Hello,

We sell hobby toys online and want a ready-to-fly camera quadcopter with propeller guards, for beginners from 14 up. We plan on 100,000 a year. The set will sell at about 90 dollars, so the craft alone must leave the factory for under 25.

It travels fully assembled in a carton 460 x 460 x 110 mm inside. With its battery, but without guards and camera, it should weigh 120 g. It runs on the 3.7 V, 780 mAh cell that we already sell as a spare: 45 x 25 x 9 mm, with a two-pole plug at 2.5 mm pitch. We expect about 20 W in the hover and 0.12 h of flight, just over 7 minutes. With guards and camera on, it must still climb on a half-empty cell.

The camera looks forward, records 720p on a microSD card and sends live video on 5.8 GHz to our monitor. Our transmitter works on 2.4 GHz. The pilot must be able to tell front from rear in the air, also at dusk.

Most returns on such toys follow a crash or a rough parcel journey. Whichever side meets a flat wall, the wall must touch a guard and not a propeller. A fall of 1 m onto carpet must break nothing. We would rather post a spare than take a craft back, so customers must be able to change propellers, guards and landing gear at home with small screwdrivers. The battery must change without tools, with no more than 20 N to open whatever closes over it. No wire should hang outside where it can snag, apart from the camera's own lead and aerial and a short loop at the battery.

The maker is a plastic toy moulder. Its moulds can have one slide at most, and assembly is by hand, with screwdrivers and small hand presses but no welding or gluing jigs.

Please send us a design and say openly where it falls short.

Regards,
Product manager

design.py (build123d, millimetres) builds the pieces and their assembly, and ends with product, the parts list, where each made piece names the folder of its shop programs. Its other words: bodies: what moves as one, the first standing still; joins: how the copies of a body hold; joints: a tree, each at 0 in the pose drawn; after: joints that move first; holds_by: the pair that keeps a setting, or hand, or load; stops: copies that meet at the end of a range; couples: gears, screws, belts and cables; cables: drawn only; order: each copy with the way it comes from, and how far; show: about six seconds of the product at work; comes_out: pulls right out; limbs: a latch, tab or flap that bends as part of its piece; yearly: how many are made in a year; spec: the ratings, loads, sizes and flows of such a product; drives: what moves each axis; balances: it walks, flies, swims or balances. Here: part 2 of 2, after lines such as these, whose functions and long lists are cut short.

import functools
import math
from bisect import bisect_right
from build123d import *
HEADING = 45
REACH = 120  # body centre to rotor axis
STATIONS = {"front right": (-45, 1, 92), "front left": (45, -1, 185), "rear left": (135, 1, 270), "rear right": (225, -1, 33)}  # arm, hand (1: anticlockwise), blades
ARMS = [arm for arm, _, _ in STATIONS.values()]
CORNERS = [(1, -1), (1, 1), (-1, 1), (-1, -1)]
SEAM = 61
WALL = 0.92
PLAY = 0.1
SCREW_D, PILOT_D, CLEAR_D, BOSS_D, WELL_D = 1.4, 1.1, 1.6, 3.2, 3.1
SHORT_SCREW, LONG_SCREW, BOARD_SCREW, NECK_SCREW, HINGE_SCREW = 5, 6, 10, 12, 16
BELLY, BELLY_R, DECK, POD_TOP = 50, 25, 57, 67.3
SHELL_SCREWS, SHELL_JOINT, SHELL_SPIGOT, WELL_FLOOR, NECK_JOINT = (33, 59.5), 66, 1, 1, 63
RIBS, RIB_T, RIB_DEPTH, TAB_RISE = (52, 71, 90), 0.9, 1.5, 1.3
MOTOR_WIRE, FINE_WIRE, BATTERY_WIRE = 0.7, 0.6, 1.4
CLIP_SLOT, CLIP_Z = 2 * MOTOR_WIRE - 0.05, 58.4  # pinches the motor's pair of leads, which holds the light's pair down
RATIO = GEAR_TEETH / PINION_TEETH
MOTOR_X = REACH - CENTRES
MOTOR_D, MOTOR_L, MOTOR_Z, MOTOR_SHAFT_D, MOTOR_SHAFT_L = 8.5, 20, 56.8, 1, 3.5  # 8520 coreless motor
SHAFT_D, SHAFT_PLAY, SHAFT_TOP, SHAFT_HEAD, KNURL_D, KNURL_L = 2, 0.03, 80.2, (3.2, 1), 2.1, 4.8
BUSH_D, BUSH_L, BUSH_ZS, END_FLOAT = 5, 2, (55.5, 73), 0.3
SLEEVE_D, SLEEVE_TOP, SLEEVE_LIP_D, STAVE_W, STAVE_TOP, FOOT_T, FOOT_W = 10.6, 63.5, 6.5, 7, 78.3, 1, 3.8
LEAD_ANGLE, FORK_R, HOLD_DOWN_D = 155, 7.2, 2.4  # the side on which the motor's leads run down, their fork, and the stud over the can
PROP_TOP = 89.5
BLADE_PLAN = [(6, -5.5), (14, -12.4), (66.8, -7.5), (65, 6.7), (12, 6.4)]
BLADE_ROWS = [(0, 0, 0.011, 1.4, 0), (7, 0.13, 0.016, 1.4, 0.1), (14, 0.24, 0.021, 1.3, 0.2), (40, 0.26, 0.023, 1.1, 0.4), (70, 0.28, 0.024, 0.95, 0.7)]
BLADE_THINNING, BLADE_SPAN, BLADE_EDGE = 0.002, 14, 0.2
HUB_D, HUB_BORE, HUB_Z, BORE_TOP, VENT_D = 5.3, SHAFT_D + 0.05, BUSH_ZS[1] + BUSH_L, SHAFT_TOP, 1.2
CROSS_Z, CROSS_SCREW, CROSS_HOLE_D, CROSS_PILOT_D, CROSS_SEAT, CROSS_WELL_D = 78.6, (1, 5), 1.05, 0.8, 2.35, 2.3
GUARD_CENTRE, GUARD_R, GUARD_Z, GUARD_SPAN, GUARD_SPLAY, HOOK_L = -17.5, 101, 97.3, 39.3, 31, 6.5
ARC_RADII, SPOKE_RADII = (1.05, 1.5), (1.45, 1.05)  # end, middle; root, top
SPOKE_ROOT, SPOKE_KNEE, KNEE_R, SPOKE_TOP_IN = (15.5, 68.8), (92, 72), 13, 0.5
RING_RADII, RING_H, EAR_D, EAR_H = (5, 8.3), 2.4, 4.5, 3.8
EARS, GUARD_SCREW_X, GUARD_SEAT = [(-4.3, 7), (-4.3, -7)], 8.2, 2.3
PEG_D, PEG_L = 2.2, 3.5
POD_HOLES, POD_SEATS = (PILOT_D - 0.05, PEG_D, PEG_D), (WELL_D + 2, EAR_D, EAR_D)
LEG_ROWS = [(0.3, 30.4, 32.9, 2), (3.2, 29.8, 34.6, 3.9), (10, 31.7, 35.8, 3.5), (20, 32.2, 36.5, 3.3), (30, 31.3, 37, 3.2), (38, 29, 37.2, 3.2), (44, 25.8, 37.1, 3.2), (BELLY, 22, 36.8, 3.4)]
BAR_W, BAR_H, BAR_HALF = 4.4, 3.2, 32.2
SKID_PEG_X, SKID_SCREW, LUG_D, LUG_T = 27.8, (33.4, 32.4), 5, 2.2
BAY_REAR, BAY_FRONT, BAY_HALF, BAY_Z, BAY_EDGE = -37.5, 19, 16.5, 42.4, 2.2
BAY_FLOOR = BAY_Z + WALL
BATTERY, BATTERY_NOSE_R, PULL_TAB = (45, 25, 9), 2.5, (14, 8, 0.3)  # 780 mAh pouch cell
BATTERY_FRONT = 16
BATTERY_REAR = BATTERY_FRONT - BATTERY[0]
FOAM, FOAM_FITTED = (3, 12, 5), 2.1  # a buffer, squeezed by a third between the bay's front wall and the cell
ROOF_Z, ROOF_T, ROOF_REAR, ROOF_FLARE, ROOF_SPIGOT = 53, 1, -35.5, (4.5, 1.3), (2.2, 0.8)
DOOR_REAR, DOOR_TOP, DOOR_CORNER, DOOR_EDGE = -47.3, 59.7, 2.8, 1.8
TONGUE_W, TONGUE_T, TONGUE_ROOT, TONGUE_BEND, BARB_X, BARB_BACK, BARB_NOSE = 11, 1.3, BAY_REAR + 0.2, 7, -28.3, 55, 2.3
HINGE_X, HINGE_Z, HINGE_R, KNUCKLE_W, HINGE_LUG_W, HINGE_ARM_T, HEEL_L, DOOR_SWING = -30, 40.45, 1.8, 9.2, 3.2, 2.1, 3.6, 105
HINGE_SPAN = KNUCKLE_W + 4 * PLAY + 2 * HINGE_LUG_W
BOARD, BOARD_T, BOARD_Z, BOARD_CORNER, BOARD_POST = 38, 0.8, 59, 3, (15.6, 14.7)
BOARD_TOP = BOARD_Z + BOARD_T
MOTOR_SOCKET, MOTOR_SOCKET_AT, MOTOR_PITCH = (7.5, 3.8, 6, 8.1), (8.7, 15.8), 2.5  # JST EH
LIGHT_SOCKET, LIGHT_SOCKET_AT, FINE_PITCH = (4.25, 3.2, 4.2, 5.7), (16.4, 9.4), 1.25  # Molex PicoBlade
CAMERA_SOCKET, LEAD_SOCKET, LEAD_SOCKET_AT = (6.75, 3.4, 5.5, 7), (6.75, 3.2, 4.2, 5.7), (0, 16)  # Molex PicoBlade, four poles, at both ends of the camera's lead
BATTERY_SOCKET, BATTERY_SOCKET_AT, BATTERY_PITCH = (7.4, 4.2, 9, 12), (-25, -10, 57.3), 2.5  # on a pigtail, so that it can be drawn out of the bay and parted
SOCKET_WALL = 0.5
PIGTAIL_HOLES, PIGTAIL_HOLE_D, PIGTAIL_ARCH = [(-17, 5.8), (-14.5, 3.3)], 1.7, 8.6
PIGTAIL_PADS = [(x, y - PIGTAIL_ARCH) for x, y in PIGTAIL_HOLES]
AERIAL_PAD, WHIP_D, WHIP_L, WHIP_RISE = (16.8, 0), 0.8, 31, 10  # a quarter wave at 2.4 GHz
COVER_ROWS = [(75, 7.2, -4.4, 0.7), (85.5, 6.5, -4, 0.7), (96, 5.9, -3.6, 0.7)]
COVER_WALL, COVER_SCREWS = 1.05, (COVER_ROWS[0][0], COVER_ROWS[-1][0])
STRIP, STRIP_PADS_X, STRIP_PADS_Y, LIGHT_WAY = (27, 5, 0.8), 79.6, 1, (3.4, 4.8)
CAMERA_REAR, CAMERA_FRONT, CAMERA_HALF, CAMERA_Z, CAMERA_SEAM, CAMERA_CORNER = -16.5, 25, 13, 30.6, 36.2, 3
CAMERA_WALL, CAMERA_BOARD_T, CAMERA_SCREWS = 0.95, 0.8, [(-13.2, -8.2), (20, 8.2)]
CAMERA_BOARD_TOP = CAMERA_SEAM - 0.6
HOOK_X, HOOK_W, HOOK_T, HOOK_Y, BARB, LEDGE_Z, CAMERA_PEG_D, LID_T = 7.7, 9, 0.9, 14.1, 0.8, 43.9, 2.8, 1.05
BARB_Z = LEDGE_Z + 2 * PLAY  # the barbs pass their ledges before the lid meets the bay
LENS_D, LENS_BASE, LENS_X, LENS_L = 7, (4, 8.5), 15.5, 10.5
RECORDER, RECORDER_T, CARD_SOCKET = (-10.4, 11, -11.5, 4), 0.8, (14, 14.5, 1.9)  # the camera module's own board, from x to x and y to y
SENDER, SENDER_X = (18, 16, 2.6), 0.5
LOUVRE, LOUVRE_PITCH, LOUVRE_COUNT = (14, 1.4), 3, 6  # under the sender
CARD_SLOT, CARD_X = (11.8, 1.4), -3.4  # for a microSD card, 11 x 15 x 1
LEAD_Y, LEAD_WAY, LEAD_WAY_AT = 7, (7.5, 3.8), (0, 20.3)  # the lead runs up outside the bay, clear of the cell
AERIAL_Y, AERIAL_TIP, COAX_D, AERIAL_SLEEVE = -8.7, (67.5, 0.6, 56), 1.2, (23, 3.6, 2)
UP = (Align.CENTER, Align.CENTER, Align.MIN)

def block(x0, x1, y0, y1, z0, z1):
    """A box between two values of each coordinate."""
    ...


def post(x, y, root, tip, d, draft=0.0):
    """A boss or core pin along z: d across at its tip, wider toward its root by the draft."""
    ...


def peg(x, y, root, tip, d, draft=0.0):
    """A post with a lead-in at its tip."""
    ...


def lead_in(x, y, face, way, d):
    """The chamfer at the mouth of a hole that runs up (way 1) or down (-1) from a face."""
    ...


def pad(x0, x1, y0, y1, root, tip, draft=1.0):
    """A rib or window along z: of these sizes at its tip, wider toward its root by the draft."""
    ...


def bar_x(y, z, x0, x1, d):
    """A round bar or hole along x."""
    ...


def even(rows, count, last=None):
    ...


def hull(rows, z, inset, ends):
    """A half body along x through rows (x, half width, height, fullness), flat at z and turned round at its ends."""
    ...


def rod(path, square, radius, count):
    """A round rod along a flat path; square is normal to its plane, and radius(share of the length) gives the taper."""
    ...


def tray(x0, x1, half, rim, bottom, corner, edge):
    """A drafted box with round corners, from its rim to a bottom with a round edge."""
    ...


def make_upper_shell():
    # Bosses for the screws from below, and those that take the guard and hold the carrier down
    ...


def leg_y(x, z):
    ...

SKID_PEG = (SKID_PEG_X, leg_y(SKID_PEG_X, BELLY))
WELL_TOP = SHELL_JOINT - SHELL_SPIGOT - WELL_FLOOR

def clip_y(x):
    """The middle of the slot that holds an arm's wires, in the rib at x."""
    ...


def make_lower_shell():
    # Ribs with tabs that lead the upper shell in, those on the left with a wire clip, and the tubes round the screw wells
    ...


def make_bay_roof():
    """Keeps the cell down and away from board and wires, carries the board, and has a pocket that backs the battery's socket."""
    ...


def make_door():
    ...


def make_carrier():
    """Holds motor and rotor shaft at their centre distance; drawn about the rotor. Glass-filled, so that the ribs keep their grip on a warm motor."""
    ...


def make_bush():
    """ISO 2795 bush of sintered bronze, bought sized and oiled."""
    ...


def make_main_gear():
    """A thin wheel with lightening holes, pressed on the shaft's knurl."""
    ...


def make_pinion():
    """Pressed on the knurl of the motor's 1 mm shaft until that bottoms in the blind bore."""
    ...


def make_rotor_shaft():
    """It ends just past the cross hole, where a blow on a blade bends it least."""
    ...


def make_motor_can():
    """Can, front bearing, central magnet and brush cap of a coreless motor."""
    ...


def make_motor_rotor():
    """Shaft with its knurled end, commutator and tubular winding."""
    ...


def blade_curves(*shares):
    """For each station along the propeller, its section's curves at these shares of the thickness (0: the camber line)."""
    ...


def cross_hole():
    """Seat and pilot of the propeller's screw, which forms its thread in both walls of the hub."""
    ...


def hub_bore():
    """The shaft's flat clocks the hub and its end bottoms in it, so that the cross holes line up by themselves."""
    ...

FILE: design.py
@functools.cache
def make_propeller_ccw():
    sheet = Solid.make_loft([Wire([a, Edge.make_line(a @ 1, b @ 1), b, Edge.make_line(b @ 0, a @ 0)]) for a, b in blade_curves(0.5, -0.5)])
    with BuildPart() as propeller:
        with BuildSketch(Plane.XY.offset(HUB_Z)) as plan:
            Polygon(*BLADE_PLAN, *[(-x, -y) for x, y in BLADE_PLAN], align=None)
            fillet([v for v in plan.vertices() if abs(v.X) > REACH / 3], 3)
            fillet([v for v in plan.vertices() if abs(v.X) < REACH / 3], 5)
        extrude(amount=20)
        add(sheet, mode=Mode.INTERSECT)
        fillet(propeller.faces().sort_by(SortBy.AREA)[-2:].edges(), BLADE_EDGE)
        add(post(0, 0, PROP_TOP - BLADE_ROWS[0][3] / 2, HUB_Z, HUB_D, 1))
        add([hub_bore(), post(0, 0, PROP_TOP + 1, BORE_TOP, VENT_D, 1), cross_hole()], mode=Mode.SUBTRACT)
    return propeller.part


@functools.cache
def make_propeller_cw():
    with BuildPart() as propeller:
        add(mirror(make_propeller_ccw(), Plane.YZ, mode=Mode.PRIVATE))
    return propeller.part


# ======================================================================== Guards and skids


def spoke_path(start):
    """A spoke's centre line in the xz plane, from this radius about the guard's centre."""
    slope = (SPOKE_KNEE[1] - SPOKE_ROOT[1]) / (SPOKE_KNEE[0] - SPOKE_ROOT[0])
    with BuildLine(Plane.XZ) as path:
        FilletPolyline((start, SPOKE_ROOT[1] + slope * (start - SPOKE_ROOT[0])), SPOKE_KNEE, (GUARD_R - SPOKE_TOP_IN, GUARD_Z - 0.3), radius=KNEE_R)
    return path.wire()


def arc_path():
    """The arc with its two hooks, about the guard's centre."""
    x, y = GUARD_R * math.cos(math.radians(GUARD_SPAN)), GUARD_R * math.sin(math.radians(GUARD_SPAN))
    with BuildSketch(Plane.XY.offset(GUARD_Z)) as bow:
        Circle(GUARD_R)
        with Locations((x - HOOK_L, 0)):
            Rectangle(GUARD_R, 2 * y, align=(Align.MIN, Align.CENTER), mode=Mode.INTERSECT)
        fillet([v for v in bow.vertices() if abs(v.X - x) < 0.01], 4)
    return Wire(bow.sketch.edges().sort_by(Axis.X)[1:])


@functools.cache
def make_guard():
    """Drawn about the rotor."""
    centre = Pos(GUARD_CENTRE, 0, 0)
    taper = lambda share: SPOKE_RADII[0] + (SPOKE_RADII[1] - SPOKE_RADII[0]) * share**1.5
    with BuildPart() as guard:
        with BuildSketch(Plane.XY.offset(POD_TOP)):
            Circle(RING_RADII[1])
            Circle(RING_RADII[0], mode=Mode.SUBTRACT)
            Polygon((0, 0), *[(2 * x, 2 * y) for x, y in EARS[:1]], (-20, 0), *[(2 * x, 2 * y) for x, y in EARS[1:]], align=None, mode=Mode.SUBTRACT)
        extrude(amount=RING_H)
        add([post(x, y, POD_TOP, POD_TOP + EAR_H, EAR_D, 1) for x, y in EARS])
        add(post(GUARD_SCREW_X, 0, POD_TOP, POD_TOP + EAR_H - 0.3, POD_SEATS[0], 1))
        add([peg(x, y, POD_TOP, POD_TOP - PEG_L, PEG_D - PLAY, 0.6) for x, y in EARS])
        side = rod(spoke_path(SPOKE_ROOT[0]), Vector(0, 1, 0), taper, 40)
        add([centre * Rot(0, 0, way * GUARD_SPLAY) * side for way in (1, -1)])
        add(centre * rod(spoke_path(GUARD_SCREW_X - GUARD_CENTRE + 1), Vector(0, 1, 0), taper, 40))
        add(centre * rod(arc_path(), Vector(0, 0, 1), lambda share: ARC_RADII[0] + (ARC_RADII[1] - ARC_RADII[0]) * 4 * share * (1 - share), 100))
        add([post(x, y, POD_TOP + EAR_H, POD_TOP + GUARD_SEAT, 1.8, 2) for x, y in EARS], mode=Mode.SUBTRACT)
        add([post(GUARD_SCREW_X, 0, POD_TOP + EAR_H, POD_TOP + GUARD_SEAT, WELL_D, 2), post(GUARD_SCREW_X, 0, POD_TOP, POD_TOP + EAR_H, CLEAR_D)], mode=Mode.SUBTRACT)
    return guard.part


def leg_section(z, inner, outer, thick):
    """An oval that stands slantwise, along its arm."""
    oval = [((inner + outer) / 2 + (outer - inner) / 2 * math.cos(a), thick / 2 * math.sin(a)) for a in (math.pi * (k + 1.5) / 6 for k in range(12))]
    return Wire([Edge.make_spline([Vector(x, leg_y(x, z) + y, z) for x, y in oval], periodic=True, parameters=list(range(13)))])


BAR_Y = leg_y(BAR_HALF, BAR_H / 2)


@functools.cache
def make_skid():
    """The left skid; turned half round it is the right one."""
    with BuildPart() as skid:
        add(Solid.make_loft([leg_section(*row) for row in even(LEG_ROWS, 24)]))
        # Peg and screw lug
        add(peg(*SKID_PEG, BELLY - 1, BELLY + PEG_L, PEG_D - 2 * PLAY))
        x, y = SKID_SCREW
        with BuildSketch(Plane.XY.offset(BELLY)):
            with Locations(SKID_SCREW):
                Circle(LUG_D / 2)
            Polygon((x - LUG_D / 2, y), (x + LUG_D / 2, y), *[(x + s * (LUG_D / 2 + 0.1), leg_y(x + s * (LUG_D / 2 + 0.1), BELLY)) for s in (1, -1)], align=None)
        extrude(amount=-LUG_T)
        add(post(x, y, BELLY, BELLY - LUG_T, CLEAR_D), mode=Mode.SUBTRACT)
        mirror(about=Plane.YZ)
        with BuildSketch(Plane.YZ):
            with Locations((BAR_Y, BAR_H / 2)):
                Ellipse(BAR_W / 2, BAR_H / 2)
        extrude(amount=BAR_HALF, both=True)
    return skid.part


# ======================================================================== Lights, boards, battery, camera


def cover_body(inset):
    return hull(even(COVER_ROWS, 5), DECK, inset, ends=[1, -1])


COVER_SEAT = DECK - STRIP[2] - COVER_WALL


def cover_wells():
    return [post(x, 0, BELLY, COVER_SEAT, WELL_D, 1) for x in COVER_SCREWS]


@functools.cache
def make_light_cover():
    """Clamps the light strip under an arm."""
    with BuildPart() as cover:
        add(cover_body(0))
        add(cover_body(COVER_WALL).cut(*[post(x, 0, BELLY, DECK - STRIP[2], WELL_D + 2 * COVER_WALL, 1) for x in COVER_SCREWS]), mode=Mode.SUBTRACT)
        add(cover_wells() + [post(x, 0, BELLY, DECK, CLEAR_D) for x in COVER_SCREWS], mode=Mode.SUBTRACT)
    return cover.part


STRIP_X = sum(COVER_SCREWS) / 2


def make_light_strip():
    """Three LEDs, each with its resistor; white on the front arms and red on the rear ones."""
    with BuildPart() as strip:
        with BuildSketch():
            RectangleRounded(*STRIP[:2], 1.5)
            with Locations(*[(x - STRIP_X, 0) for x in COVER_SCREWS]):
                Circle(CLEAR_D / 2, mode=Mode.SUBTRACT)
        extrude(amount=STRIP[2])
    return strip.part


def make_flight_board():
    """Controller, motion sensor, receiver, and motor switches with their shunts."""
    with BuildPart() as board:
        with BuildSketch():
            RectangleRounded(BOARD, BOARD, BOARD_CORNER)
            with GridLocations(2 * BOARD_POST[0], 2 * BOARD_POST[1], 2, 2):
                Circle(CLEAR_D / 2, mode=Mode.SUBTRACT)
            with Locations(*PIGTAIL_HOLES):
                Circle(PIGTAIL_HOLE_D / 2, mode=Mode.SUBTRACT)
        extrude(amount=BOARD_T)
    return board.part


def make_control_aerial():
    """A stiff wire that stands on the flight board and is bent over under the dome."""
    with BuildPart() as whip:
        with BuildLine(Plane.XZ):
            FilletPolyline((0, 0), (0, WHIP_RISE), (WHIP_RISE - WHIP_L, WHIP_RISE), radius=4 * WHIP_D)
        with BuildSketch():
            Circle(WHIP_D / 2)
        sweep()
    return whip.part


def make_socket(length, width, height, mated):
    """A shrouded header with a keyway, open toward +z."""
    with BuildPart() as socket:
        Box(length, width, height, align=UP)
        add(make_plug(length, width, height, mated, grip=0), mode=Mode.SUBTRACT)
    return socket.part


def make_plug(length, width, height, mated, grip=0.04):
    """A keyed crimp housing as it sits in its socket."""
    with BuildPart() as plug:
        with Locations((0, 0, 1.2)):
            Box(length - 2 * SOCKET_WALL + grip, width - 2 * SOCKET_WALL, height - 1.2, align=UP)
        with Locations((0, width / 2 - SOCKET_WALL / 2, height / 2)):
            Box(1, SOCKET_WALL, height / 2, align=UP)
        with Locations((0, 0, height)):
            Box(length, width - SOCKET_WALL, mated - height, align=UP)
    return plug.part


def make_battery():
    """A 902545 pouch cell with its round, folded nose; its tape ends in a tab that stands out of the bay's mouth, to draw it by."""
    with BuildPart() as cell:
        Box(*BATTERY, align=(Align.MAX, Align.CENTER, Align.MIN))
        fillet(cell.faces().sort_by(Axis.X)[-1].edges().filter_by(Axis.Y), BATTERY_NOSE_R)
        fillet([e for face in cell.faces().filter_by(Axis.Y) for e in face.edges() if e.center().X > 1 - BATTERY[0]], 1.2)
        with BuildSketch(Plane.XY.offset(BATTERY[2] / 2)):
            with Locations((-BATTERY[0], 0)):
                RectangleRounded(2 * PULL_TAB[0], PULL_TAB[1], 2)
        extrude(amount=PULL_TAB[2])
    return cell.part


def make_cell_pad():
    """Foam, drawn as it is squeezed."""
    with BuildPart() as foam:
        Box(FOAM_FITTED, *FOAM[1:], align=(Align.MAX, Align.CENTER, Align.CENTER))
    return foam.part


def camera_body(inset, end):
    """The camera from its seam to its top or its bottom; with an inset, the room that far inside."""
    return tray(CAMERA_REAR + inset, CAMERA_FRONT - inset, CAMERA_HALF - inset, CAMERA_SEAM, end + math.copysign(inset, CAMERA_SEAM - end), CAMERA_CORNER - inset, 1.4 - inset)


def camera_openings():
    """Lens, aerial, socket and memory card pass through the seam."""
    front, sill = (CAMERA_FRONT - 2, CAMERA_FRONT + 1), CAMERA_BOARD_TOP - PLAY
    return [bar_x(0, CAMERA_SEAM, *front, LENS_D + PLAY), bar_x(AERIAL_Y, CAMERA_SEAM, *front, COAX_D + PLAY),
            block(CAMERA_REAR - 1, CAMERA_REAR + 2, LEAD_Y - CAMERA_SOCKET[0] / 2 - 0.2, LEAD_Y + CAMERA_SOCKET[0] / 2 + 0.2, sill, sill + CAMERA_SOCKET[1] + 0.3),
            block(CARD_X - CARD_SLOT[0] / 2, CARD_X + CARD_SLOT[0] / 2, -CAMERA_HALF - 1, -CAMERA_HALF + 2, CAMERA_SEAM, CAMERA_BOARD_TOP + RECORDER_T + 0.4 + CARD_SLOT[1])]


CAMERA_BOARD_Z = CAMERA_BOARD_TOP - CAMERA_BOARD_T
CAMERA_SEAT = CAMERA_BOARD_Z - WELL_FLOOR


def camera_wells():
    return [post(x, y, CAMERA_Z - 1, CAMERA_SEAT, WELL_D, 1) for x, y in CAMERA_SCREWS]


def hook_roots(inset):
    """The case swells out under each hook; with an inset, the room that far inside."""
    half, low = HOOK_W / 2 - inset - 0.07, CAMERA_Z + 1.6 + inset
    return pad(HOOK_X - half, HOOK_X + half, inset - HOOK_Y + 0.17, HOOK_Y - inset - 0.17, CAMERA_SEAM, low)


@functools.cache
def make_camera_case():
    """The lower half. Its two square-backed hooks snap through the bay's floor and stand proud of the lid; with the cell out, a pinch of about 5 N frees them."""
    catch, tip = BARB_Z, HOOK_Y + PLAY + BARB
    stands = [post(x, y, CAMERA_Z - 1, CAMERA_BOARD_Z, WELL_D + 2 * CAMERA_WALL, 1) for x, y in CAMERA_SCREWS]
    cradle = pad(LENS_X + 1.5, LENS_X + 2.5, -LENS_BASE[1] / 2, LENS_BASE[1] / 2, CAMERA_Z, CAMERA_SEAM - LENS_BASE[1] / 2)
    # A cross wall in front of the sender and a gusset on each side of it keep the hooks' roots from turning in
    ahead, beside = SENDER_X + SENDER[0] / 2 + 0.4, SENDER[1] / 2 + 0.3
    braces = [pad(ahead, ahead + CAMERA_WALL, -HOOK_Y, HOOK_Y, CAMERA_Z, CAMERA_BOARD_Z - PLAY, 0.6),
              *[pad(2 * HOOK_X - ahead - CAMERA_WALL, 2 * HOOK_X - ahead, side * beside, side * HOOK_Y, CAMERA_Z, CAMERA_BOARD_Z - PLAY, 0.6) for side in (1, -1)]]
    hook = [(HOOK_Y - PLAY - HOOK_T, CAMERA_SEAM), (HOOK_Y - PLAY, CAMERA_SEAM), (HOOK_Y, catch), (tip, catch), (tip, catch + 0.4), (HOOK_Y - 0.2, catch + 2.3), (HOOK_Y - HOOK_T + 0.03, catch + 2.3)]
    with BuildPart() as case:
        add([camera_body(0, CAMERA_Z), hook_roots(0)])
        add(camera_body(CAMERA_WALL, CAMERA_Z).fuse(hook_roots(HOOK_T)).cut(*stands, cradle, *braces), mode=Mode.SUBTRACT)
        for side in (1, -1):
            with BuildSketch(Plane.YZ.offset(HOOK_X)):
                Polygon(*[(side * y, z) for y, z in hook], align=None)
            extrude(amount=HOOK_W / 2 - PLAY, both=True)
        with BuildSketch(Plane.XY.offset(CAMERA_Z)):
            with Locations((SENDER_X, 0)), GridLocations(LOUVRE_PITCH, 0, LOUVRE_COUNT, 1):
                SlotOverall(*LOUVRE, rotation=90)
        extrude(amount=CAMERA_WALL, mode=Mode.SUBTRACT)
        add(camera_openings() + camera_wells() + [post(x, y, CAMERA_Z, CAMERA_SEAM, CLEAR_D) for x, y in CAMERA_SCREWS], mode=Mode.SUBTRACT)
    return case.part


def lid_recesses():
    """Room for the hooks to be pinched into, and the lead-in for the peg."""
    notches = [pad(HOOK_X - HOOK_W / 2 - PLAY, HOOK_X + HOOK_W / 2 + PLAY, side * (CAMERA_HALF - 1.8), side * (CAMERA_HALF + 1), BAY_Z + 1, CAMERA_SEAM) for side in (1, -1)]
    return [*notches, lead_in(0, 0, BAY_Z, -1, CAMERA_PEG_D + 3 * PLAY)]


@functools.cache
def make_camera_lid():
    """The upper half, notched for the hooks and pierced for the peg."""
    with BuildPart() as lid:
        add(camera_body(0, BAY_Z))
        add(camera_body(LID_T, BAY_Z), mode=Mode.SUBTRACT)
        add([post(x, y, BAY_Z - CAMERA_WALL / 2, CAMERA_BOARD_TOP, BOSS_D, 0.6) for x, y in CAMERA_SCREWS])
        add([post(x, y, CAMERA_BOARD_TOP, BAY_Z - LID_T, PILOT_D) for x, y in CAMERA_SCREWS], mode=Mode.SUBTRACT)
        add([*lid_recesses(), post(0, 0, CAMERA_SEAM, BAY_Z, CAMERA_PEG_D + 3 * PLAY)], mode=Mode.SUBTRACT)
        add(camera_openings(), mode=Mode.SUBTRACT)
    return lid.part


def camera_board_outline():
    with BuildSketch() as outline:
        with Locations(((CAMERA_REAR + CAMERA_FRONT) / 2, 0)):
            RectangleRounded(CAMERA_FRONT - CAMERA_REAR - 2 * CAMERA_WALL - 0.6, 2 * (CAMERA_HALF - CAMERA_WALL - 0.3), CAMERA_CORNER - 1)
        with Locations((LENS_X - 0.8, 0)):
            RectangleRounded(20, LENS_BASE[1] + 1.5, 1, align=(Align.MIN, Align.CENTER), mode=Mode.SUBTRACT)
    return outline.sketch


def make_camera_board():
    """Carries the camera module, the sender and the converter that feeds them."""
    with BuildPart() as board:
        extrude(camera_board_outline(), amount=CAMERA_BOARD_T)
        add([post(x, y, 0, CAMERA_BOARD_T, CLEAR_D) for x, y in CAMERA_SCREWS], mode=Mode.SUBTRACT)
    return board.part


def make_camera_module():
    """Lens, image sensor, video processor and card socket on a board of their own, with solder pads at its edges; the lens looks along +x."""
    (x0, x1, y0, y1), top, half = RECORDER, CAMERA_BOARD_TOP + RECORDER_T, LENS_BASE[1] / 2
    with BuildPart() as module:
        add([block(x0, x1, y0, y1, CAMERA_BOARD_TOP, top), block(x1, LENS_X, -y1, y1, CAMERA_BOARD_TOP, top)])
        with Locations((CARD_X, y0, top)):
            Box(*CARD_SOCKET, align=(Align.CENTER, Align.MIN, Align.MIN))
        with Locations((CARD_X, y0, top + 0.5)):
            Box(CARD_SLOT[0] - 0.6, CARD_SOCKET[1] - 1, CARD_SLOT[1] - 0.3, align=(Align.CENTER, Align.MIN, Align.MIN), mode=Mode.SUBTRACT)
        with Locations((x1 - 0.7, (y0 + y1) / 2, top)):
            Box(6, 6, 0.9, align=(Align.MAX, Align.CENTER, Align.MIN))
        add([block(LENS_X, LENS_X + LENS_BASE[0], -half, half, CAMERA_SEAM - half, CAMERA_SEAM + half), bar_x(0, CAMERA_SEAM, LENS_X, LENS_X + LENS_L, LENS_D)])
        add(bar_x(0, CAMERA_SEAM, LENS_X + LENS_L - 0.6, LENS_X + LENS_L, LENS_D / 2), mode=Mode.SUBTRACT)
    return module.part


def make_video_sender():
    """A shielded module with solder pads at its edges."""
    with BuildPart() as sender:
        Box(*SENDER[:2], 0.8, align=UP)
        Box(SENDER[0] - 2, SENDER[1] - 2, SENDER[2], align=UP)
    return sender.part


def make_aerial():
    """A sleeve dipole on its stiff coaxial lead."""
    start, knee, tip = Vector(CAMERA_FRONT - 6, AERIAL_Y, CAMERA_SEAM), Vector(CAMERA_FRONT + 2, AERIAL_Y, CAMERA_SEAM), Vector(AERIAL_TIP)
    length, thick, thin = AERIAL_SLEEVE
    way = (tip - knee).normalized()
    with BuildPart() as aerial:
        with BuildLine():
            FilletPolyline(start, knee, tip - way * (length - 1), radius=3 * COAX_D + 1)
        with BuildSketch(Plane(start, z_dir=(1, 0, 0))):
            Circle(COAX_D / 2)
        sweep()
        # The sleeve is shrunk down at both ends of the dipole's thick half
        rows = [(0, thin), (3, thick), (length / 2, thick), (length / 2 + 2.5, thin + 0.3), (length, thin)]
        add(Solid.make_loft([Wire.make_circle(d / 2, Plane(tip - way * (length - along), z_dir=way)) for along, d in rows], ruled=True))
    return aerial.part


def make_screw(d, length):
    """A pan-head screw for plastics, with a cross recess."""
    head, high = 0.94 * d, 0.83 * d
    with BuildPart() as screw:
        with BuildSketch(Plane.XZ):
            Polygon((0, -length), (0.1 * d, -length), (d / 2, 0.8 * d - length), (d / 2, 0), (head, 0), (head, 0.55 * high), (0.7 * head, high), (0, high), align=None)
        revolve(axis=Axis.Z)
        with Locations((0, 0, high)):
            for turn in (0, 90):
                Box(d, 0.22 * d, high, rotation=(0, 0, turn), mode=Mode.SUBTRACT)
    return screw.part


# ======================================================================== Assembly

BODY = Rot(0, 0, HEADING)
ON_ARM = [BODY * Rot(0, 0, arm) for arm in ARMS]
AT_ROTOR = [arm * Pos(REACH, 0, 0) for arm in ON_ARM]
AT_MOTOR = [arm * Pos(MOTOR_X, 0, 0) for arm in ON_ARM]
AT_BLADES = [Pos(rotor.position) * Rot(0, 0, blades) for rotor, (_, _, blades) in zip(AT_ROTOR, STATIONS.values())]
FROM_BELOW = Rot(180, 0, 0)
AT_MOTOR_SOCKET = [BODY * Pos(sx * MOTOR_SOCKET_AT[0], sy * MOTOR_SOCKET_AT[1], BOARD_TOP) * Rot(0, 0, 90 - 90 * sx) for sx, sy in CORNERS]
AT_LIGHT_SOCKET = [BODY * Pos(sx * LIGHT_SOCKET_AT[0], sy * LIGHT_SOCKET_AT[1], BOARD_TOP) * Rot(0, 0, 90 * sy) for sx, sy in CORNERS]
AT_BATTERY_SOCKET = BODY * Plane(BATTERY_SOCKET_AT, x_dir=(0, 1, 0), z_dir=(-1, 0, 0)).location
AT_LEAD_SOCKET = BODY * Pos(*LEAD_SOCKET_AT, BOARD_TOP)
AT_CELL_PAD = BODY * Pos(BAY_FRONT - WALL, 0, SEAM) * Rot(0, 1, 0) * Pos(0, 0, BAY_FLOOR + BATTERY[2] / 2 - SEAM)
AT_CAMERA_SOCKET = BODY * Plane((CAMERA_REAR + CAMERA_SOCKET[2], LEAD_Y, CAMERA_BOARD_TOP + CAMERA_SOCKET[1] / 2), x_dir=(0, -1, 0), z_dir=(-1, 0, 0)).location


if __name__ == "__main__":
    short, long, board, neck, hinge, cross = *[make_screw(SCREW_D, length) for length in (SHORT_SCREW, LONG_SCREW, BOARD_SCREW, NECK_SCREW, HINGE_SCREW)], make_screw(*CROSS_SCREW)
    bush, gear, pinion, shaft, can, rotor, strip = make_bush(), make_main_gear(), make_pinion(), make_rotor_shaft(), make_motor_can(), make_motor_rotor(), make_light_strip()
    assembly = Compound(children=[
        BODY * make_lower_shell(),  # Lower shell-1
        BODY * make_upper_shell(),  # Upper shell-1
        BODY * make_door(),  # Battery door-1
        BODY * make_bay_roof(),  # Bay roof-1
        BODY * Pos(HINGE_X, -HINGE_SPAN / 2, HINGE_Z) * Rot(90, 0, 0) * hinge,  # Hinge screw-1
        *[BODY * Rot(0, 0, turn) * make_skid() for turn in (0, 180)],  # Skid
        *[at * make_guard() for at in AT_ROTOR],  # Guard
        *[at * make_carrier() for at in AT_ROTOR],  # Motor carrier
        *[at * Pos(0, 0, z) * bush for z in BUSH_ZS for at in AT_ROTOR],  # Bush
        *[at * Pos(0, 0, MOTOR_Z) * can for at in AT_MOTOR],  # Motor can
        *[at * Pos(0, 0, MOTOR_Z) * rotor for at in AT_MOTOR],  # Motor rotor
        *[at * Rot(0, 0, 180) * pinion for at in AT_MOTOR],  # Pinion
        *[at * gear for at in AT_ROTOR],  # Main gear
        *[at * shaft for at in AT_BLADES],  # Rotor shaft
        AT_BLADES[0] * make_propeller_ccw(),  # Black propeller CCW-1
        AT_BLADES[1] * make_propeller_cw(),  # Black propeller CW-1
        AT_BLADES[2] * make_propeller_ccw(),  # Red propeller CCW-1
        AT_BLADES[3] * make_propeller_cw(),  # Red propeller CW-1
        *[at * Pos(0, -CROSS_SEAT, CROSS_Z) * Rot(90, 0, 0) * cross for at in AT_BLADES],  # Propeller screw
        *[at * make_light_cover() for at in ON_ARM],  # Light cover
        *[at * Pos(STRIP_X, 0, DECK) * FROM_BELOW * strip for at in ON_ARM[:2]],  # White light strip
        *[at * Pos(STRIP_X, 0, DECK) * FROM_BELOW * strip for at in ON_ARM[2:]],  # Red light strip
        BODY * Pos(0, 0, BOARD_Z) * make_flight_board(),  # Flight board-1
        BODY * Pos(*AERIAL_PAD, BOARD_TOP) * make_control_aerial(),  # Control aerial-1
        *[at * make_socket(*MOTOR_SOCKET) for at in AT_MOTOR_SOCKET],  # Motor socket
        *[at * make_plug(*MOTOR_SOCKET) for at in AT_MOTOR_SOCKET],  # Motor plug
        *[at * make_socket(*LIGHT_SOCKET) for at in AT_LIGHT_SOCKET],  # Light socket
        *[at * make_plug(*LIGHT_SOCKET) for at in AT_LIGHT_SOCKET],  # Light plug
        AT_BATTERY_SOCKET * make_socket(*BATTERY_SOCKET),  # Battery socket-1
        AT_BATTERY_SOCKET * make_plug(*BATTERY_SOCKET),  # Battery plug-1
        AT_LEAD_SOCKET * make_socket(*LEAD_SOCKET),  # Lead socket-1
        AT_LEAD_SOCKET * make_plug(*LEAD_SOCKET),  # Lead plug-1
        AT_CAMERA_SOCKET * make_socket(*CAMERA_SOCKET),  # Camera socket-1
        AT_CAMERA_SOCKET * make_plug(*CAMERA_SOCKET),  # Camera plug-1
        BODY * Pos(BATTERY_FRONT, 0, BAY_FLOOR) * make_battery(),  # Battery-1
        AT_CELL_PAD * make_cell_pad(),  # Cell pad-1
        BODY * make_camera_case(),  # Camera case-1
        BODY * make_camera_lid(),  # Camera lid-1
        BODY * Pos(0, 0, CAMERA_BOARD_Z) * make_camera_board(),  # Camera board-1
        BODY * make_camera_module(),  # Camera module-1
        BODY * Pos(SENDER_X, 0, CAMERA_BOARD_Z) * FROM_BELOW * make_video_sender(),  # Video sender-1
        BODY * make_aerial(),  # Video aerial-1
        *[at * Pos(x, 0, WELL_TOP) * FROM_BELOW * short for x in SHELL_SCREWS for at in ON_ARM],  # Shell screw
        *[at * Pos(GUARD_SCREW_X, 0, DECK) * FROM_BELOW * long for at in AT_ROTOR],  # Pod screw
        *[at * Pos(COVER_SCREWS[0], 0, COVER_SEAT) * FROM_BELOW * long for at in ON_ARM],  # Cover screw
        *[at * Pos(COVER_SCREWS[1], 0, COVER_SEAT) * FROM_BELOW * neck for at in ON_ARM],  # Neck screw
        *[at * Pos(GUARD_SCREW_X, 0, POD_TOP + GUARD_SEAT) * long for at in AT_ROTOR],  # Guard screw
        *[BODY * Pos(sx * SKID_SCREW[0], sy * SKID_SCREW[1], BELLY - LUG_T) * FROM_BELOW * long for sx, sy in CORNERS],  # Skid screw
        *[BODY * Pos(sx * BOARD_POST[0], sy * BOARD_POST[1], BOARD_TOP) * board for sx, sy in CORNERS],  # Board screw
        *[BODY * Pos(x, y, CAMERA_SEAT) * FROM_BELOW * long for x, y in CAMERA_SCREWS],  # Camera screw
    ])


# ======================================================================== Product


def spot(place, *point):
    return [round(v, 3) for v in (place * Pos(*point)).position]


def way(place, *direction):
    return [round(v, 4) for v in ((place * Pos(*direction)).position - place.position).normalized()]


def stop(place, point, direction, body="frame"):
    """A point on a cable's way, and its heading there."""
    return [body, spot(place, *point), way(place, *direction)]


def in_clips(arm, places, pole, z):
    """One wire of a pair, through the arm's clips toward the body."""
    return [stop(arm, (x, clip_y(x) + pole * CLIP_SLOT / 4, z), (-1, 0, 0)) for x in places[::-1]]


def motor_wire(k, pole):
    """From the brush cap down the can, through the carrier's fork and the arm's clips, and over into the plug.
    Pole -1 is red: it takes pin 1, VBAT, for a clockwise rotor, and pin 2 for an anticlockwise one."""
    (sx, sy), arm, beside = CORNERS[k], ON_ARM[k], AT_MOTOR[k] * Rot(0, 0, LEAD_ANGLE)
    z, can, across = CLIP_Z + FINE_WIRE + MOTOR_WIRE / 2, (MOTOR_D + MOTOR_WIRE) / 2, -pole * MOTOR_WIRE / 2
    x, y, top = sx * (MOTOR_SOCKET_AT[0] - pole * HANDS[k] * MOTOR_PITCH / 2), sy * MOTOR_SOCKET_AT[1], BOARD_TOP + MOTOR_SOCKET[3]
    return [*[stop(beside, (r, across, high), (0, 0, -1)) for r, high in ((can, MOTOR_Z + MOTOR_L - 1.5), (can, SLEEVE_TOP + 4), (FORK_R - 1.2, SLEEVE_TOP - 1))],
            stop(beside, (FORK_R + 1.6, across, z + 0.3), (1, 0, -0.1)), *in_clips(arm, RIBS, pole, z),
            stop(arm, (SHELL_SCREWS[0], 5.5 + pole * MOTOR_WIRE / 2, SEAM + 5.5 - 0.5 * pole), (-1, -0.3, 0.4)),
            stop(BODY, (x + sx * 2.6, y + sy * 1.2, top + 2.9 - 0.4 * pole), (-sx, -sy * 0.5, 0)), stop(BODY, (x, y, top), (0, 0, -1))]


def light_wire(k, pole):
    """From the strip up through the deck, through the arm's clips, and over into the plug.
    Pole -1 is red: on every arm it joins the strip's VAUX pad, on the arm's right, to pin 1 of the socket."""
    (sx, sy), arm = CORNERS[k], ON_ARM[k]
    z, across = CLIP_Z + FINE_WIRE / 2, pole * FINE_WIRE / 2
    x, y, top = sx * LIGHT_SOCKET_AT[0], sy * (LIGHT_SOCKET_AT[1] + pole * FINE_PITCH / 2), BOARD_TOP + LIGHT_SOCKET[3]
    return [stop(arm, (STRIP_PADS_X, pole * STRIP_PADS_Y, DECK), (0, 0, 1)), stop(arm, (STRIP_PADS_X - 1.8, pole * STRIP_PADS_Y + 1.1, z + 0.4), (-1, 0.8, 0)),
            stop(arm, (COVER_SCREWS[0], 3.7 + across, z), (-1, 0.6, 0)), *in_clips(arm, RIBS[:2], pole, z),
            stop(arm, (SHELL_SCREWS[0], 5.5 + across, SEAM + 4), (-1, -0.3, 0.3)),
            stop(BODY, (x + sx * 1.2, y + sy * 2, top + 2.3 + across), (-sx * 0.6, -sy, 0)), stop(BODY, (x, y, top), (0, 0, -1))]

def battery_wire(pole):
    """A loop from the cell through the door's cap into the plug."""
    (x, y, high), low = BATTERY_SOCKET_AT, BAY_FLOOR + 3.2
    y, mouth = y + pole * BATTERY_PITCH / 2, x - BATTERY_SOCKET[3]
    return [stop(BODY, (BATTERY_REAR, y, low), (-1, 0, 0), "battery"), stop(BODY, (mouth, y, low), (-1, 0, 0)), stop(BODY, (mouth - (high - low) / 2, y, (low + high) / 2), (0, 0, 1)),
            stop(BODY, (mouth, y, high), (1, 0, 0))]


def pigtail_wire(k):
    """From the socket in a loop on the bay's roof, which pays out as the plug is drawn from the bay; then up through the board and over into its pad."""
    (x, y, high), hole, land, turn = BATTERY_SOCKET_AT, PIGTAIL_HOLES[k], PIGTAIL_PADS[k], -10.3
    y, z = y + (k - 0.5) * BATTERY_PITCH, ROOF_Z + ROOF_T + BATTERY_WIRE / 2 + PLAY
    return [stop(BODY, (x, y, high), (1, 0, 0)), stop(BODY, (turn, y, z), (1, 0, 0)), stop(BODY, (turn + (hole[1] - y) / 2, (hole[1] + y) / 2, z), (0, 1, 0)),
            stop(BODY, (hole[0] + BOARD_Z - z, hole[1], z), (-1, 0, 0)), stop(BODY, (*hole, BOARD_Z), (0, 0, 1)), stop(BODY, (*hole, BOARD_TOP), (0, 0, 1)),
            stop(BODY, (hole[0], hole[1] - PIGTAIL_ARCH / 2, BOARD_TOP + PIGTAIL_ARCH / 2), (0, -1, 0)), stop(BODY, (*land, BOARD_TOP), (0, 0, -1))]


def camera_wire(k):
    """Joins pin k + 1 of both plugs: from behind the camera round the outside of the bay, up through the belly and over the board's edge."""
    core, (x, y), top = k - 1.5, LEAD_WAY_AT, BOARD_TOP + LEAD_SOCKET[3]
    tail, z, pin = CAMERA_REAR + CAMERA_SOCKET[2] - CAMERA_SOCKET[3], CAMERA_BOARD_TOP + CAMERA_SOCKET[1] / 2, LEAD_SOCKET_AT[0] + FINE_PITCH * core
    return [stop(AT_CAMERA_SOCKET, (FINE_PITCH * core, 0, CAMERA_SOCKET[3]), (0, 0, 1)), stop(BODY, (tail - 4.5 - 0.7 * core, (LEAD_Y + y) / 2, z), (0, 1, 0)),
            stop(BODY, (tail + 3, y - 1 + 0.5 * core, z + 1.5 - 0.5 * core), (1, 0.1, 0.2)), stop(BODY, (x + 0.7 * core, y, BELLY - 1), (0, 0, 1)),
            stop(BODY, (pin, y, top), (0, 0, 1)), stop(BODY, (pin, (y + LEAD_SOCKET_AT[1]) / 2, top + (y - LEAD_SOCKET_AT[1]) / 2), (0, -1, 0)), stop(BODY, (pin, LEAD_SOCKET_AT[1], top), (0, 0, -1))]


ROTORS, MOTORS = [f"{name} rotor" for name in STATIONS], [f"{name} motor" for name in STATIONS]
PROPELLERS = ["Black propeller CCW-1", "Black propeller CW-1", "Red propeller CCW-1", "Red propeller CW-1"]
HANDS = [hand for _, hand, _ in STATIONS.values()]
FOUR = range(1, 5)
MOTOR_NAME = "coreless DC motor 8520 with side leads and knurled shaft, 3.7 V, 2.4 A, 50000 rpm unloaded, clockwise seen on the shaft with plus on red"
# 0.7 mN m an ampere: 1.8 A through a flight, 2.4 A flat out at 28500 rpm. A rotor then lifts 56 g; it hovers at 3950 rpm with 5.4 mN m
MOTOR_TORQUE, MOTOR_PEAK, MOTOR_RPM, GEAR_EFFICIENCY = 0.0012, 0.0016, 28500, 0.9
TOP, BOTTOM, REAR = [0, 0, 1], [0, 0, -1], way(BODY, -1, 0, 0)
WHITE, BLACK, RED = "white plastic", "#1c1c1e plastic", "#d2302c plastic"


def made(folder, material, finish, **more):
    return {"folder": folder, "material": material, "finish": finish, **more}


def bought(name, material, finish, grams):
    return {"bought": name, "material": material, "finish": finish, "grams": grams}


def copies(name, numbers=FOUR):
    return [f"{name}-{n}" for n in numbers]


def put(names, direction, travel):
    return {"put": names, "from": direction, "travel": travel}


SHORT, LONG = ({"bought": f"TAPPING {SCREW_D}x{length}"} for length in (SHORT_SCREW, LONG_SCREW))

product = {
    "name": "Sky Watcher Pro camera quadcopter with propeller guards",
    "yearly": 100000,
    "pieces": {
        "Lower shell": made("lower_shell", "ABS", WHITE),
        "Upper shell": made("upper_shell", "ABS", WHITE),
        "Battery door": made("door", "ABS", WHITE),
        "Bay roof": made("bay_roof", "ABS", WHITE),
        "Skid": made("skid", "PP", BLACK),
        "Guard": made("guard", "PP", BLACK),
        "Motor carrier": made("carrier", "PA6-GF30", WHITE),
        "Pinion": made("pinion", "PA6", "#e8e2cf plastic"),
        "Main gear": made("main_gear", "acetal (POM)", WHITE),
        "Rotor shaft": made("rotor_shaft", "stainless steel 304", "stainless steel"),
        "Black propeller CCW": made("propeller_ccw", "PP impact copolymer", "#303136 plastic"),
        "Black propeller CW": made("propeller_cw", "PP impact copolymer", "#303136 plastic"),
        "Red propeller CCW": made("propeller_ccw", "PP impact copolymer", RED),
        "Red propeller CW": made("propeller_cw", "PP impact copolymer", RED),
        "Light cover": made("light_cover", "PC", "clear"),
        "White light strip": made("light_strip", "FR4", "white plastic"),
        "Red light strip": made("light_strip", "FR4", RED),
        "Flight board": made("flight_board", "FR4", "red plastic"),
        "Camera case": made("camera_case", "ABS", WHITE),
        "Camera lid": made("camera_lid", "ABS", WHITE),
        "Camera board": made("camera_board", "FR4", "green plastic"),
        "Bush": bought(f"sintered bronze bush ISO 2795 {SHAFT_D} x {BUSH_D} x {BUSH_L}, sized and oil-impregnated", "sintered bronze", "bronze", 0.21),
        "Motor can": bought(MOTOR_NAME, "steel", "nickel", 4.1),
        "Motor rotor": bought(MOTOR_NAME, "copper", "copper", 0.7),
        "Battery": bought("lithium-polymer pouch cell 3.7 V 780 mAh 20C with pull tab, thermistor and protection circuit that trips at 30 A", "aluminium", "aluminium", 20),
        "Cell pad": bought("self-adhesive foam pad {1} x {2}, {0} thick".format(*FOAM), "foam", "dark grey plastic", 0.01),
        "Battery socket": bought("two-pole in-line battery socket, 2.5 mm pitch, 10 A", "PA6", RED, 0.25),
        "Battery plug": bought("two-pole battery plug, 2.5 mm pitch, 10 A", "PA6", RED, 0.2),
        "Motor socket": bought("JST EH socket B2B-EH-A, 3 A", "PA6", WHITE, 0.14),
        "Motor plug": bought("JST EH plug EHR-2, 3 A", "PA6", WHITE, 0.1),
        "Light socket": bought("Molex PicoBlade socket 53047-0210, 1 A", "PA6", WHITE, 0.05),
        "Light plug": bought("Molex PicoBlade plug 51021-0200, 1 A", "PA6", WHITE, 0.03),
        "Camera socket": bought("Molex PicoBlade socket 53048-0410, 1 A", "PA6", WHITE, 0.1),
        "Camera plug": bought("Molex PicoBlade plug 51021-0400, 1 A", "PA6", WHITE, 0.06),
        "Lead socket": bought("Molex PicoBlade socket 53047-0410, 1 A", "PA6", WHITE, 0.09),
        "Lead plug": bought("Molex PicoBlade plug 51021-0400, 1 A", "PA6", WHITE, 0.06),
        "Camera module": bought("720p camera and recorder module with lens, microSD socket and composite video output, 5 V", "FR4", BLACK, 2.1),
        "Video sender": bought("5.8 GHz 25 mW video transmitter module, 5 V", "steel", "nickel", 1.3),
        "Video aerial": bought("5.8 GHz sleeve aerial on coaxial lead", "PVC", BLACK, 0.6),
        "Control aerial": bought("2.4 GHz quarter-wave wire aerial, 31 mm", "copper", WHITE, 0.06),
        "Propeller screw": {"bought": f"TAPPING {CROSS_SCREW[0]}x{CROSS_SCREW[1]}"},
        "Board screw": {"bought": f"TAPPING {SCREW_D}x{BOARD_SCREW}"},
        "Neck screw": {"bought": f"TAPPING {SCREW_D}x{NECK_SCREW}"},
        "Hinge screw": {"bought": f"TAPPING {SCREW_D}x{HINGE_SCREW}"},
        "Pod screw": LONG, "Skid screw": LONG, "Cover screw": LONG, "Guard screw": LONG, "Camera screw": LONG,
        "Shell screw": SHORT,
    },
    "bodies": {
        "frame": ["Lower shell-1"],
        **{ROTORS[n - 1]: [f"Rotor shaft-{n}", f"Main gear-{n}", PROPELLERS[n - 1], f"Propeller screw-{n}"] for n in FOUR},
        **{MOTORS[n - 1]: [f"Motor rotor-{n}", f"Pinion-{n}"] for n in FOUR},
        "door": ["Battery door-1"],
        "battery": ["Battery-1"],
    },
    "joins": [
        *[[f"Bush-{n + more}", f"Motor carrier-{n}", "press"] for n in FOUR for more in (0, 4)],
        *[[f"{a}-{n}", f"{b}-{n}", "press"] for a, b in (("Motor can", "Motor carrier"), ("Pinion", "Motor rotor"), ("Main gear", "Rotor shaft")) for n in FOUR],
        # Plugs hold by their contacts and friction lugs and come apart by hand
        *[[f"{lead} plug-{n}", f"{lead} socket-{n}", "press"] for lead, numbers in (("Motor", FOUR), ("Light", FOUR), ("Battery", [1]), ("Lead", [1]), ("Camera", [1])) for n in numbers],
        *[[part, "Flight board-1", "solder"] for part in (*copies("Motor socket"), *copies("Light socket"), "Lead socket-1", "Control aerial-1")],
        ["Cell pad-1", "Lower shell-1", "glue"],
        ["Camera socket-1", "Camera board-1", "solder"],
        ["Camera case-1", "Lower shell-1", "snap"],
        ["Video sender-1", "Camera board-1", "solder"],
        ["Video aerial-1", "Camera board-1", "solder"],
        ["Camera module-1", "Camera board-1", "solder"],
    ],
    "joints": [
        *[{"name": name, "type": "hinge", "on": "frame", "moves": name, "at": spot(at, 0, 0, SEAM), "axis": [0, 0, hand]} for name, at, hand in zip(ROTORS, AT_ROTOR, HANDS)],
        *[{"name": name, "type": "hinge", "on": "frame", "moves": name, "at": spot(at, 0, 0, SEAM), "axis": [0, 0, hand]} for name, at, hand in zip(MOTORS, AT_MOTOR, HANDS)],
        # No finger works the tongue: its barb's ramp bends it as the door is pulled
        {"name": "door", "type": "hinge", "on": "frame", "moves": "door", "at": spot(BODY, HINGE_X, 0, HINGE_Z), "axis": way(BODY, 0, -1, 0), "range": [0, DOOR_SWING],
         "after": {"tongue": TONGUE_BEND}, "holds_by": ["Battery door-1", "Upper shell-1"]},
        {"name": "battery", "type": "slide", "on": "frame", "moves": "battery", "at": spot(BODY, 0, 0, BAY_FLOOR + BATTERY[2] / 2), "axis": REAR, "range": [0, BATTERY_FRONT - BAY_REAR + 20],
         "after": {"tongue": TONGUE_BEND, "door": DOOR_SWING}, "comes_out": True, "holds_by": ["Battery door-1", "Battery-1"]},
    ],
    "limbs": [{"name": "tongue", "of": "Battery door-1", "box": [[TONGUE_ROOT, -TONGUE_W / 2 - 0.4, DOOR_TOP - TONGUE_T - 0.5], [BARB_X + BARB_NOSE + 0.5, TONGUE_W / 2 + 0.4, SEAM]],
               "at": spot(BODY, TONGUE_ROOT, 0, DOOR_TOP - TONGUE_T / 2), "axis": way(BODY, 0, 1, 0), "range": [0, TONGUE_BEND]}],
    "stops": [{"joint": "door", "at": angle, "between": ["Battery door-1", "Lower shell-1"]} for angle in (0, DOOR_SWING)],
    "couples": [{"follows": MOTORS[n - 1], "drive": ROTORS[n - 1], "ratio": -RATIO, "between": [f"Pinion-{n}", f"Main gear-{n}"]} for n in FOUR],
    "drives": [{"joint": ROTORS[n - 1], "by": [f"Motor can-{n}", f"Motor rotor-{n}"], "rated": round(MOTOR_TORQUE * RATIO * GEAR_EFFICIENCY, 4),
                "peak": round(MOTOR_PEAK * RATIO * GEAR_EFFICIENCY, 4), "speed": round(6 * MOTOR_RPM / RATIO, -3)} for n in FOUR],
    "balances": True,
    # Rails:  VBAT   3.0 to 4.2 V, 5.5 A hovering, 10 A at most, from the cell by its red plug and the pigtail (J1); pulling that plug stops everything.
    #                The cell's protection is for short circuits: its 30 A lie above the 26 A of four stalled motors on a full cell
    #         VAUX   as VBAT, 0.55 A and 0.65 A on a sagging cell, through the resettable fuse F1 (1.25 A cold, 0.7 A on the hot board): lights and camera
    #         +3V0   3.0 V, 40 mA, from the flight board's regulator: controller, motion sensor, 2.4 GHz receiver with its wire aerial
    #         +5V    5.1 V, 300 mA, from the camera board's step-up converter, which works from 2 V up: camera module with its card, 5.8 GHz sender
    # Motors: 0.66 ohm; 1.6 A hovering, 2.4 A flat out, 5.6 A stalled if nothing limited it. Low-side switches Q1 to Q4 (5 A, 20 A pulsed) with flywheel diodes,
    #         plugs J2 to J5 (3 A), one pair in each arm. With plus on red a motor, shaft down, turns its rotor clockwise seen from above;
    #         the pair is crossed in the plug for the anticlockwise rotors.
    #         Each switch has a 20 milliohm shunt (R16 to R19) that the controller reads every millisecond. It ramps the duty so that a motor takes 2.7 A at most and
    #         the four 9.4 A; a blocked rotor reaches that limit at half duty, and after 0.3 s of it (2.5 J in the winding) all four stop until the throttle is closed
    # Lights: 18 mA a strip; switch Q5, plugs J6 to J9, one pair in each arm, red from pin 1 to the anodes.
    #         Each LED has its resistor on the strip: 133 ohm for the white ones in front, 280 ohm for the red ones at the rear
    # Camera: video, ground and VAUX on pins 1 to 4; a four-core lead with a plug at each end, from J10 through the belly to the camera's socket
    "cables": [
        *[{"d": MOTOR_WIRE, "finish": f"{colour} plastic", "through": motor_wire(k, pole)} for k in range(4) for pole, colour in ((-1, "red"), (1, "blue"))],
        *[{"d": FINE_WIRE, "finish": f"{colour} plastic", "through": light_wire(k, pole)} for k in range(4) for pole, colour in ((-1, "red"), (1, "black"))],
        *[{"d": BATTERY_WIRE, "finish": f"{colour} plastic", "through": path} for k, colour in enumerate(("black", "red")) for path in (battery_wire(2 * k - 1), pigtail_wire(k))],
        *[{"d": FINE_WIRE, "finish": f"{colour} plastic", "through": camera_wire(k)} for k, colour in enumerate(("white", "yellow", "black", "red"))],
    ],
    "order": [
        {"put": ["Lower shell-1"]},
        *[step for n in FOUR for step in (
            {"group": f"motor {n}", "steps": [{"put": [f"Motor can-{n}", f"Motor rotor-{n}"]}, put([f"Pinion-{n}"], BOTTOM, 6)]},
            {"group": f"drive {n}", "steps": [{"put": [f"Motor carrier-{n}"]}, put([f"Bush-{n}"], BOTTOM, 6), put([f"Bush-{n + 4}"], TOP, 6), put([f"@motor {n}"], TOP, 28)]},
            put([f"@drive {n}"], TOP, 15))],
        put(copies("White light strip", (1, 2)) + copies("Red light strip", (1, 2)), BOTTOM, 10),
        put(copies("Light cover"), BOTTOM, 10),
        put(copies("Cover screw"), BOTTOM, 12),
        put(["Cell pad-1"], REAR, 60),
        put(["Bay roof-1"], TOP, 15),
        {"group": "flight board", "steps": [{"put": ["Flight board-1"]}, put([*copies("Motor socket"), *copies("Light socket"), "Lead socket-1", "Control aerial-1"], TOP, 8)]},
        put(["@flight board"], TOP, 15),
        put(copies("Board screw"), TOP, 20),
        # The wires are pressed into their clips, and the far plug of the camera's lead drops through the belly
        put([*copies("Motor plug"), *copies("Light plug"), "Lead plug-1"], TOP, 10),
        put(["Battery socket-1"], TOP, 15),
        put(["Upper shell-1"], TOP, 25),
        put(copies("Shell screw", range(1, 9)) + copies("Pod screw") + copies("Neck screw"), BOTTOM, 24),
        put(copies("Guard"), TOP, 20),
        put(copies("Guard screw"), TOP, 12),
        *[step for n in FOUR for step in (
            {"group": f"gear {n}", "steps": [{"put": [f"Main gear-{n}"]}, put([f"Rotor shaft-{n}"], BOTTOM, 36)]},
            put([f"@gear {n}"], BOTTOM, 36),
            put([PROPELLERS[n - 1]], TOP, 25),
            put([f"Propeller screw-{n}"], way(AT_BLADES[n - 1], 0, -1, 0), 6))],
        {"group": "camera board", "steps": [{"put": ["Camera board-1"]}, put(["Video sender-1"], BOTTOM, 5), put(["Camera module-1", "Video aerial-1", "Camera socket-1"], TOP, 8)]},
        {"group": "camera", "steps": [{"put": ["Camera case-1"]}, put(["@camera board"], TOP, 18), put(["Camera lid-1"], TOP, 14), put(copies("Camera screw", (1, 2)), BOTTOM, 12),
                                      put(["Camera plug-1"], REAR, 8)]},
        put(["@camera"], BOTTOM, 20),
        put(["Battery-1"], REAR, 65),
        put(["Battery plug-1"], REAR, 30),
        put(["Battery door-1"], REAR, 20),
        put(["Hinge screw-1"], way(BODY, 0, -1, 0), 18),
        put(copies("Skid", (1, 2)), BOTTOM, 10),
        put(copies("Skid screw"), BOTTOM, 10),
    ],
    "show": [
        {"light": True, "seconds": 0.5},
        {"move": dict(zip(ROTORS, (720, 720, 720, 720))), "seconds": 1.5},
        {"move": dict(zip(ROTORS, (2160, 2160, 2160, 2160))), "seconds": 1.5, "steady": True},
        {"move": dict(zip(ROTORS, (3960, 3240, 3960, 3240))), "seconds": 1.3, "steady": True},
        {"move": dict(zip(ROTORS, (5040, 4320, 5760, 5040))), "seconds": 1.3, "steady": True},
    ],
    "spec": {"grams": 120, "volts": 3.7, "watts": 20, "run_hours": 0.12},
}
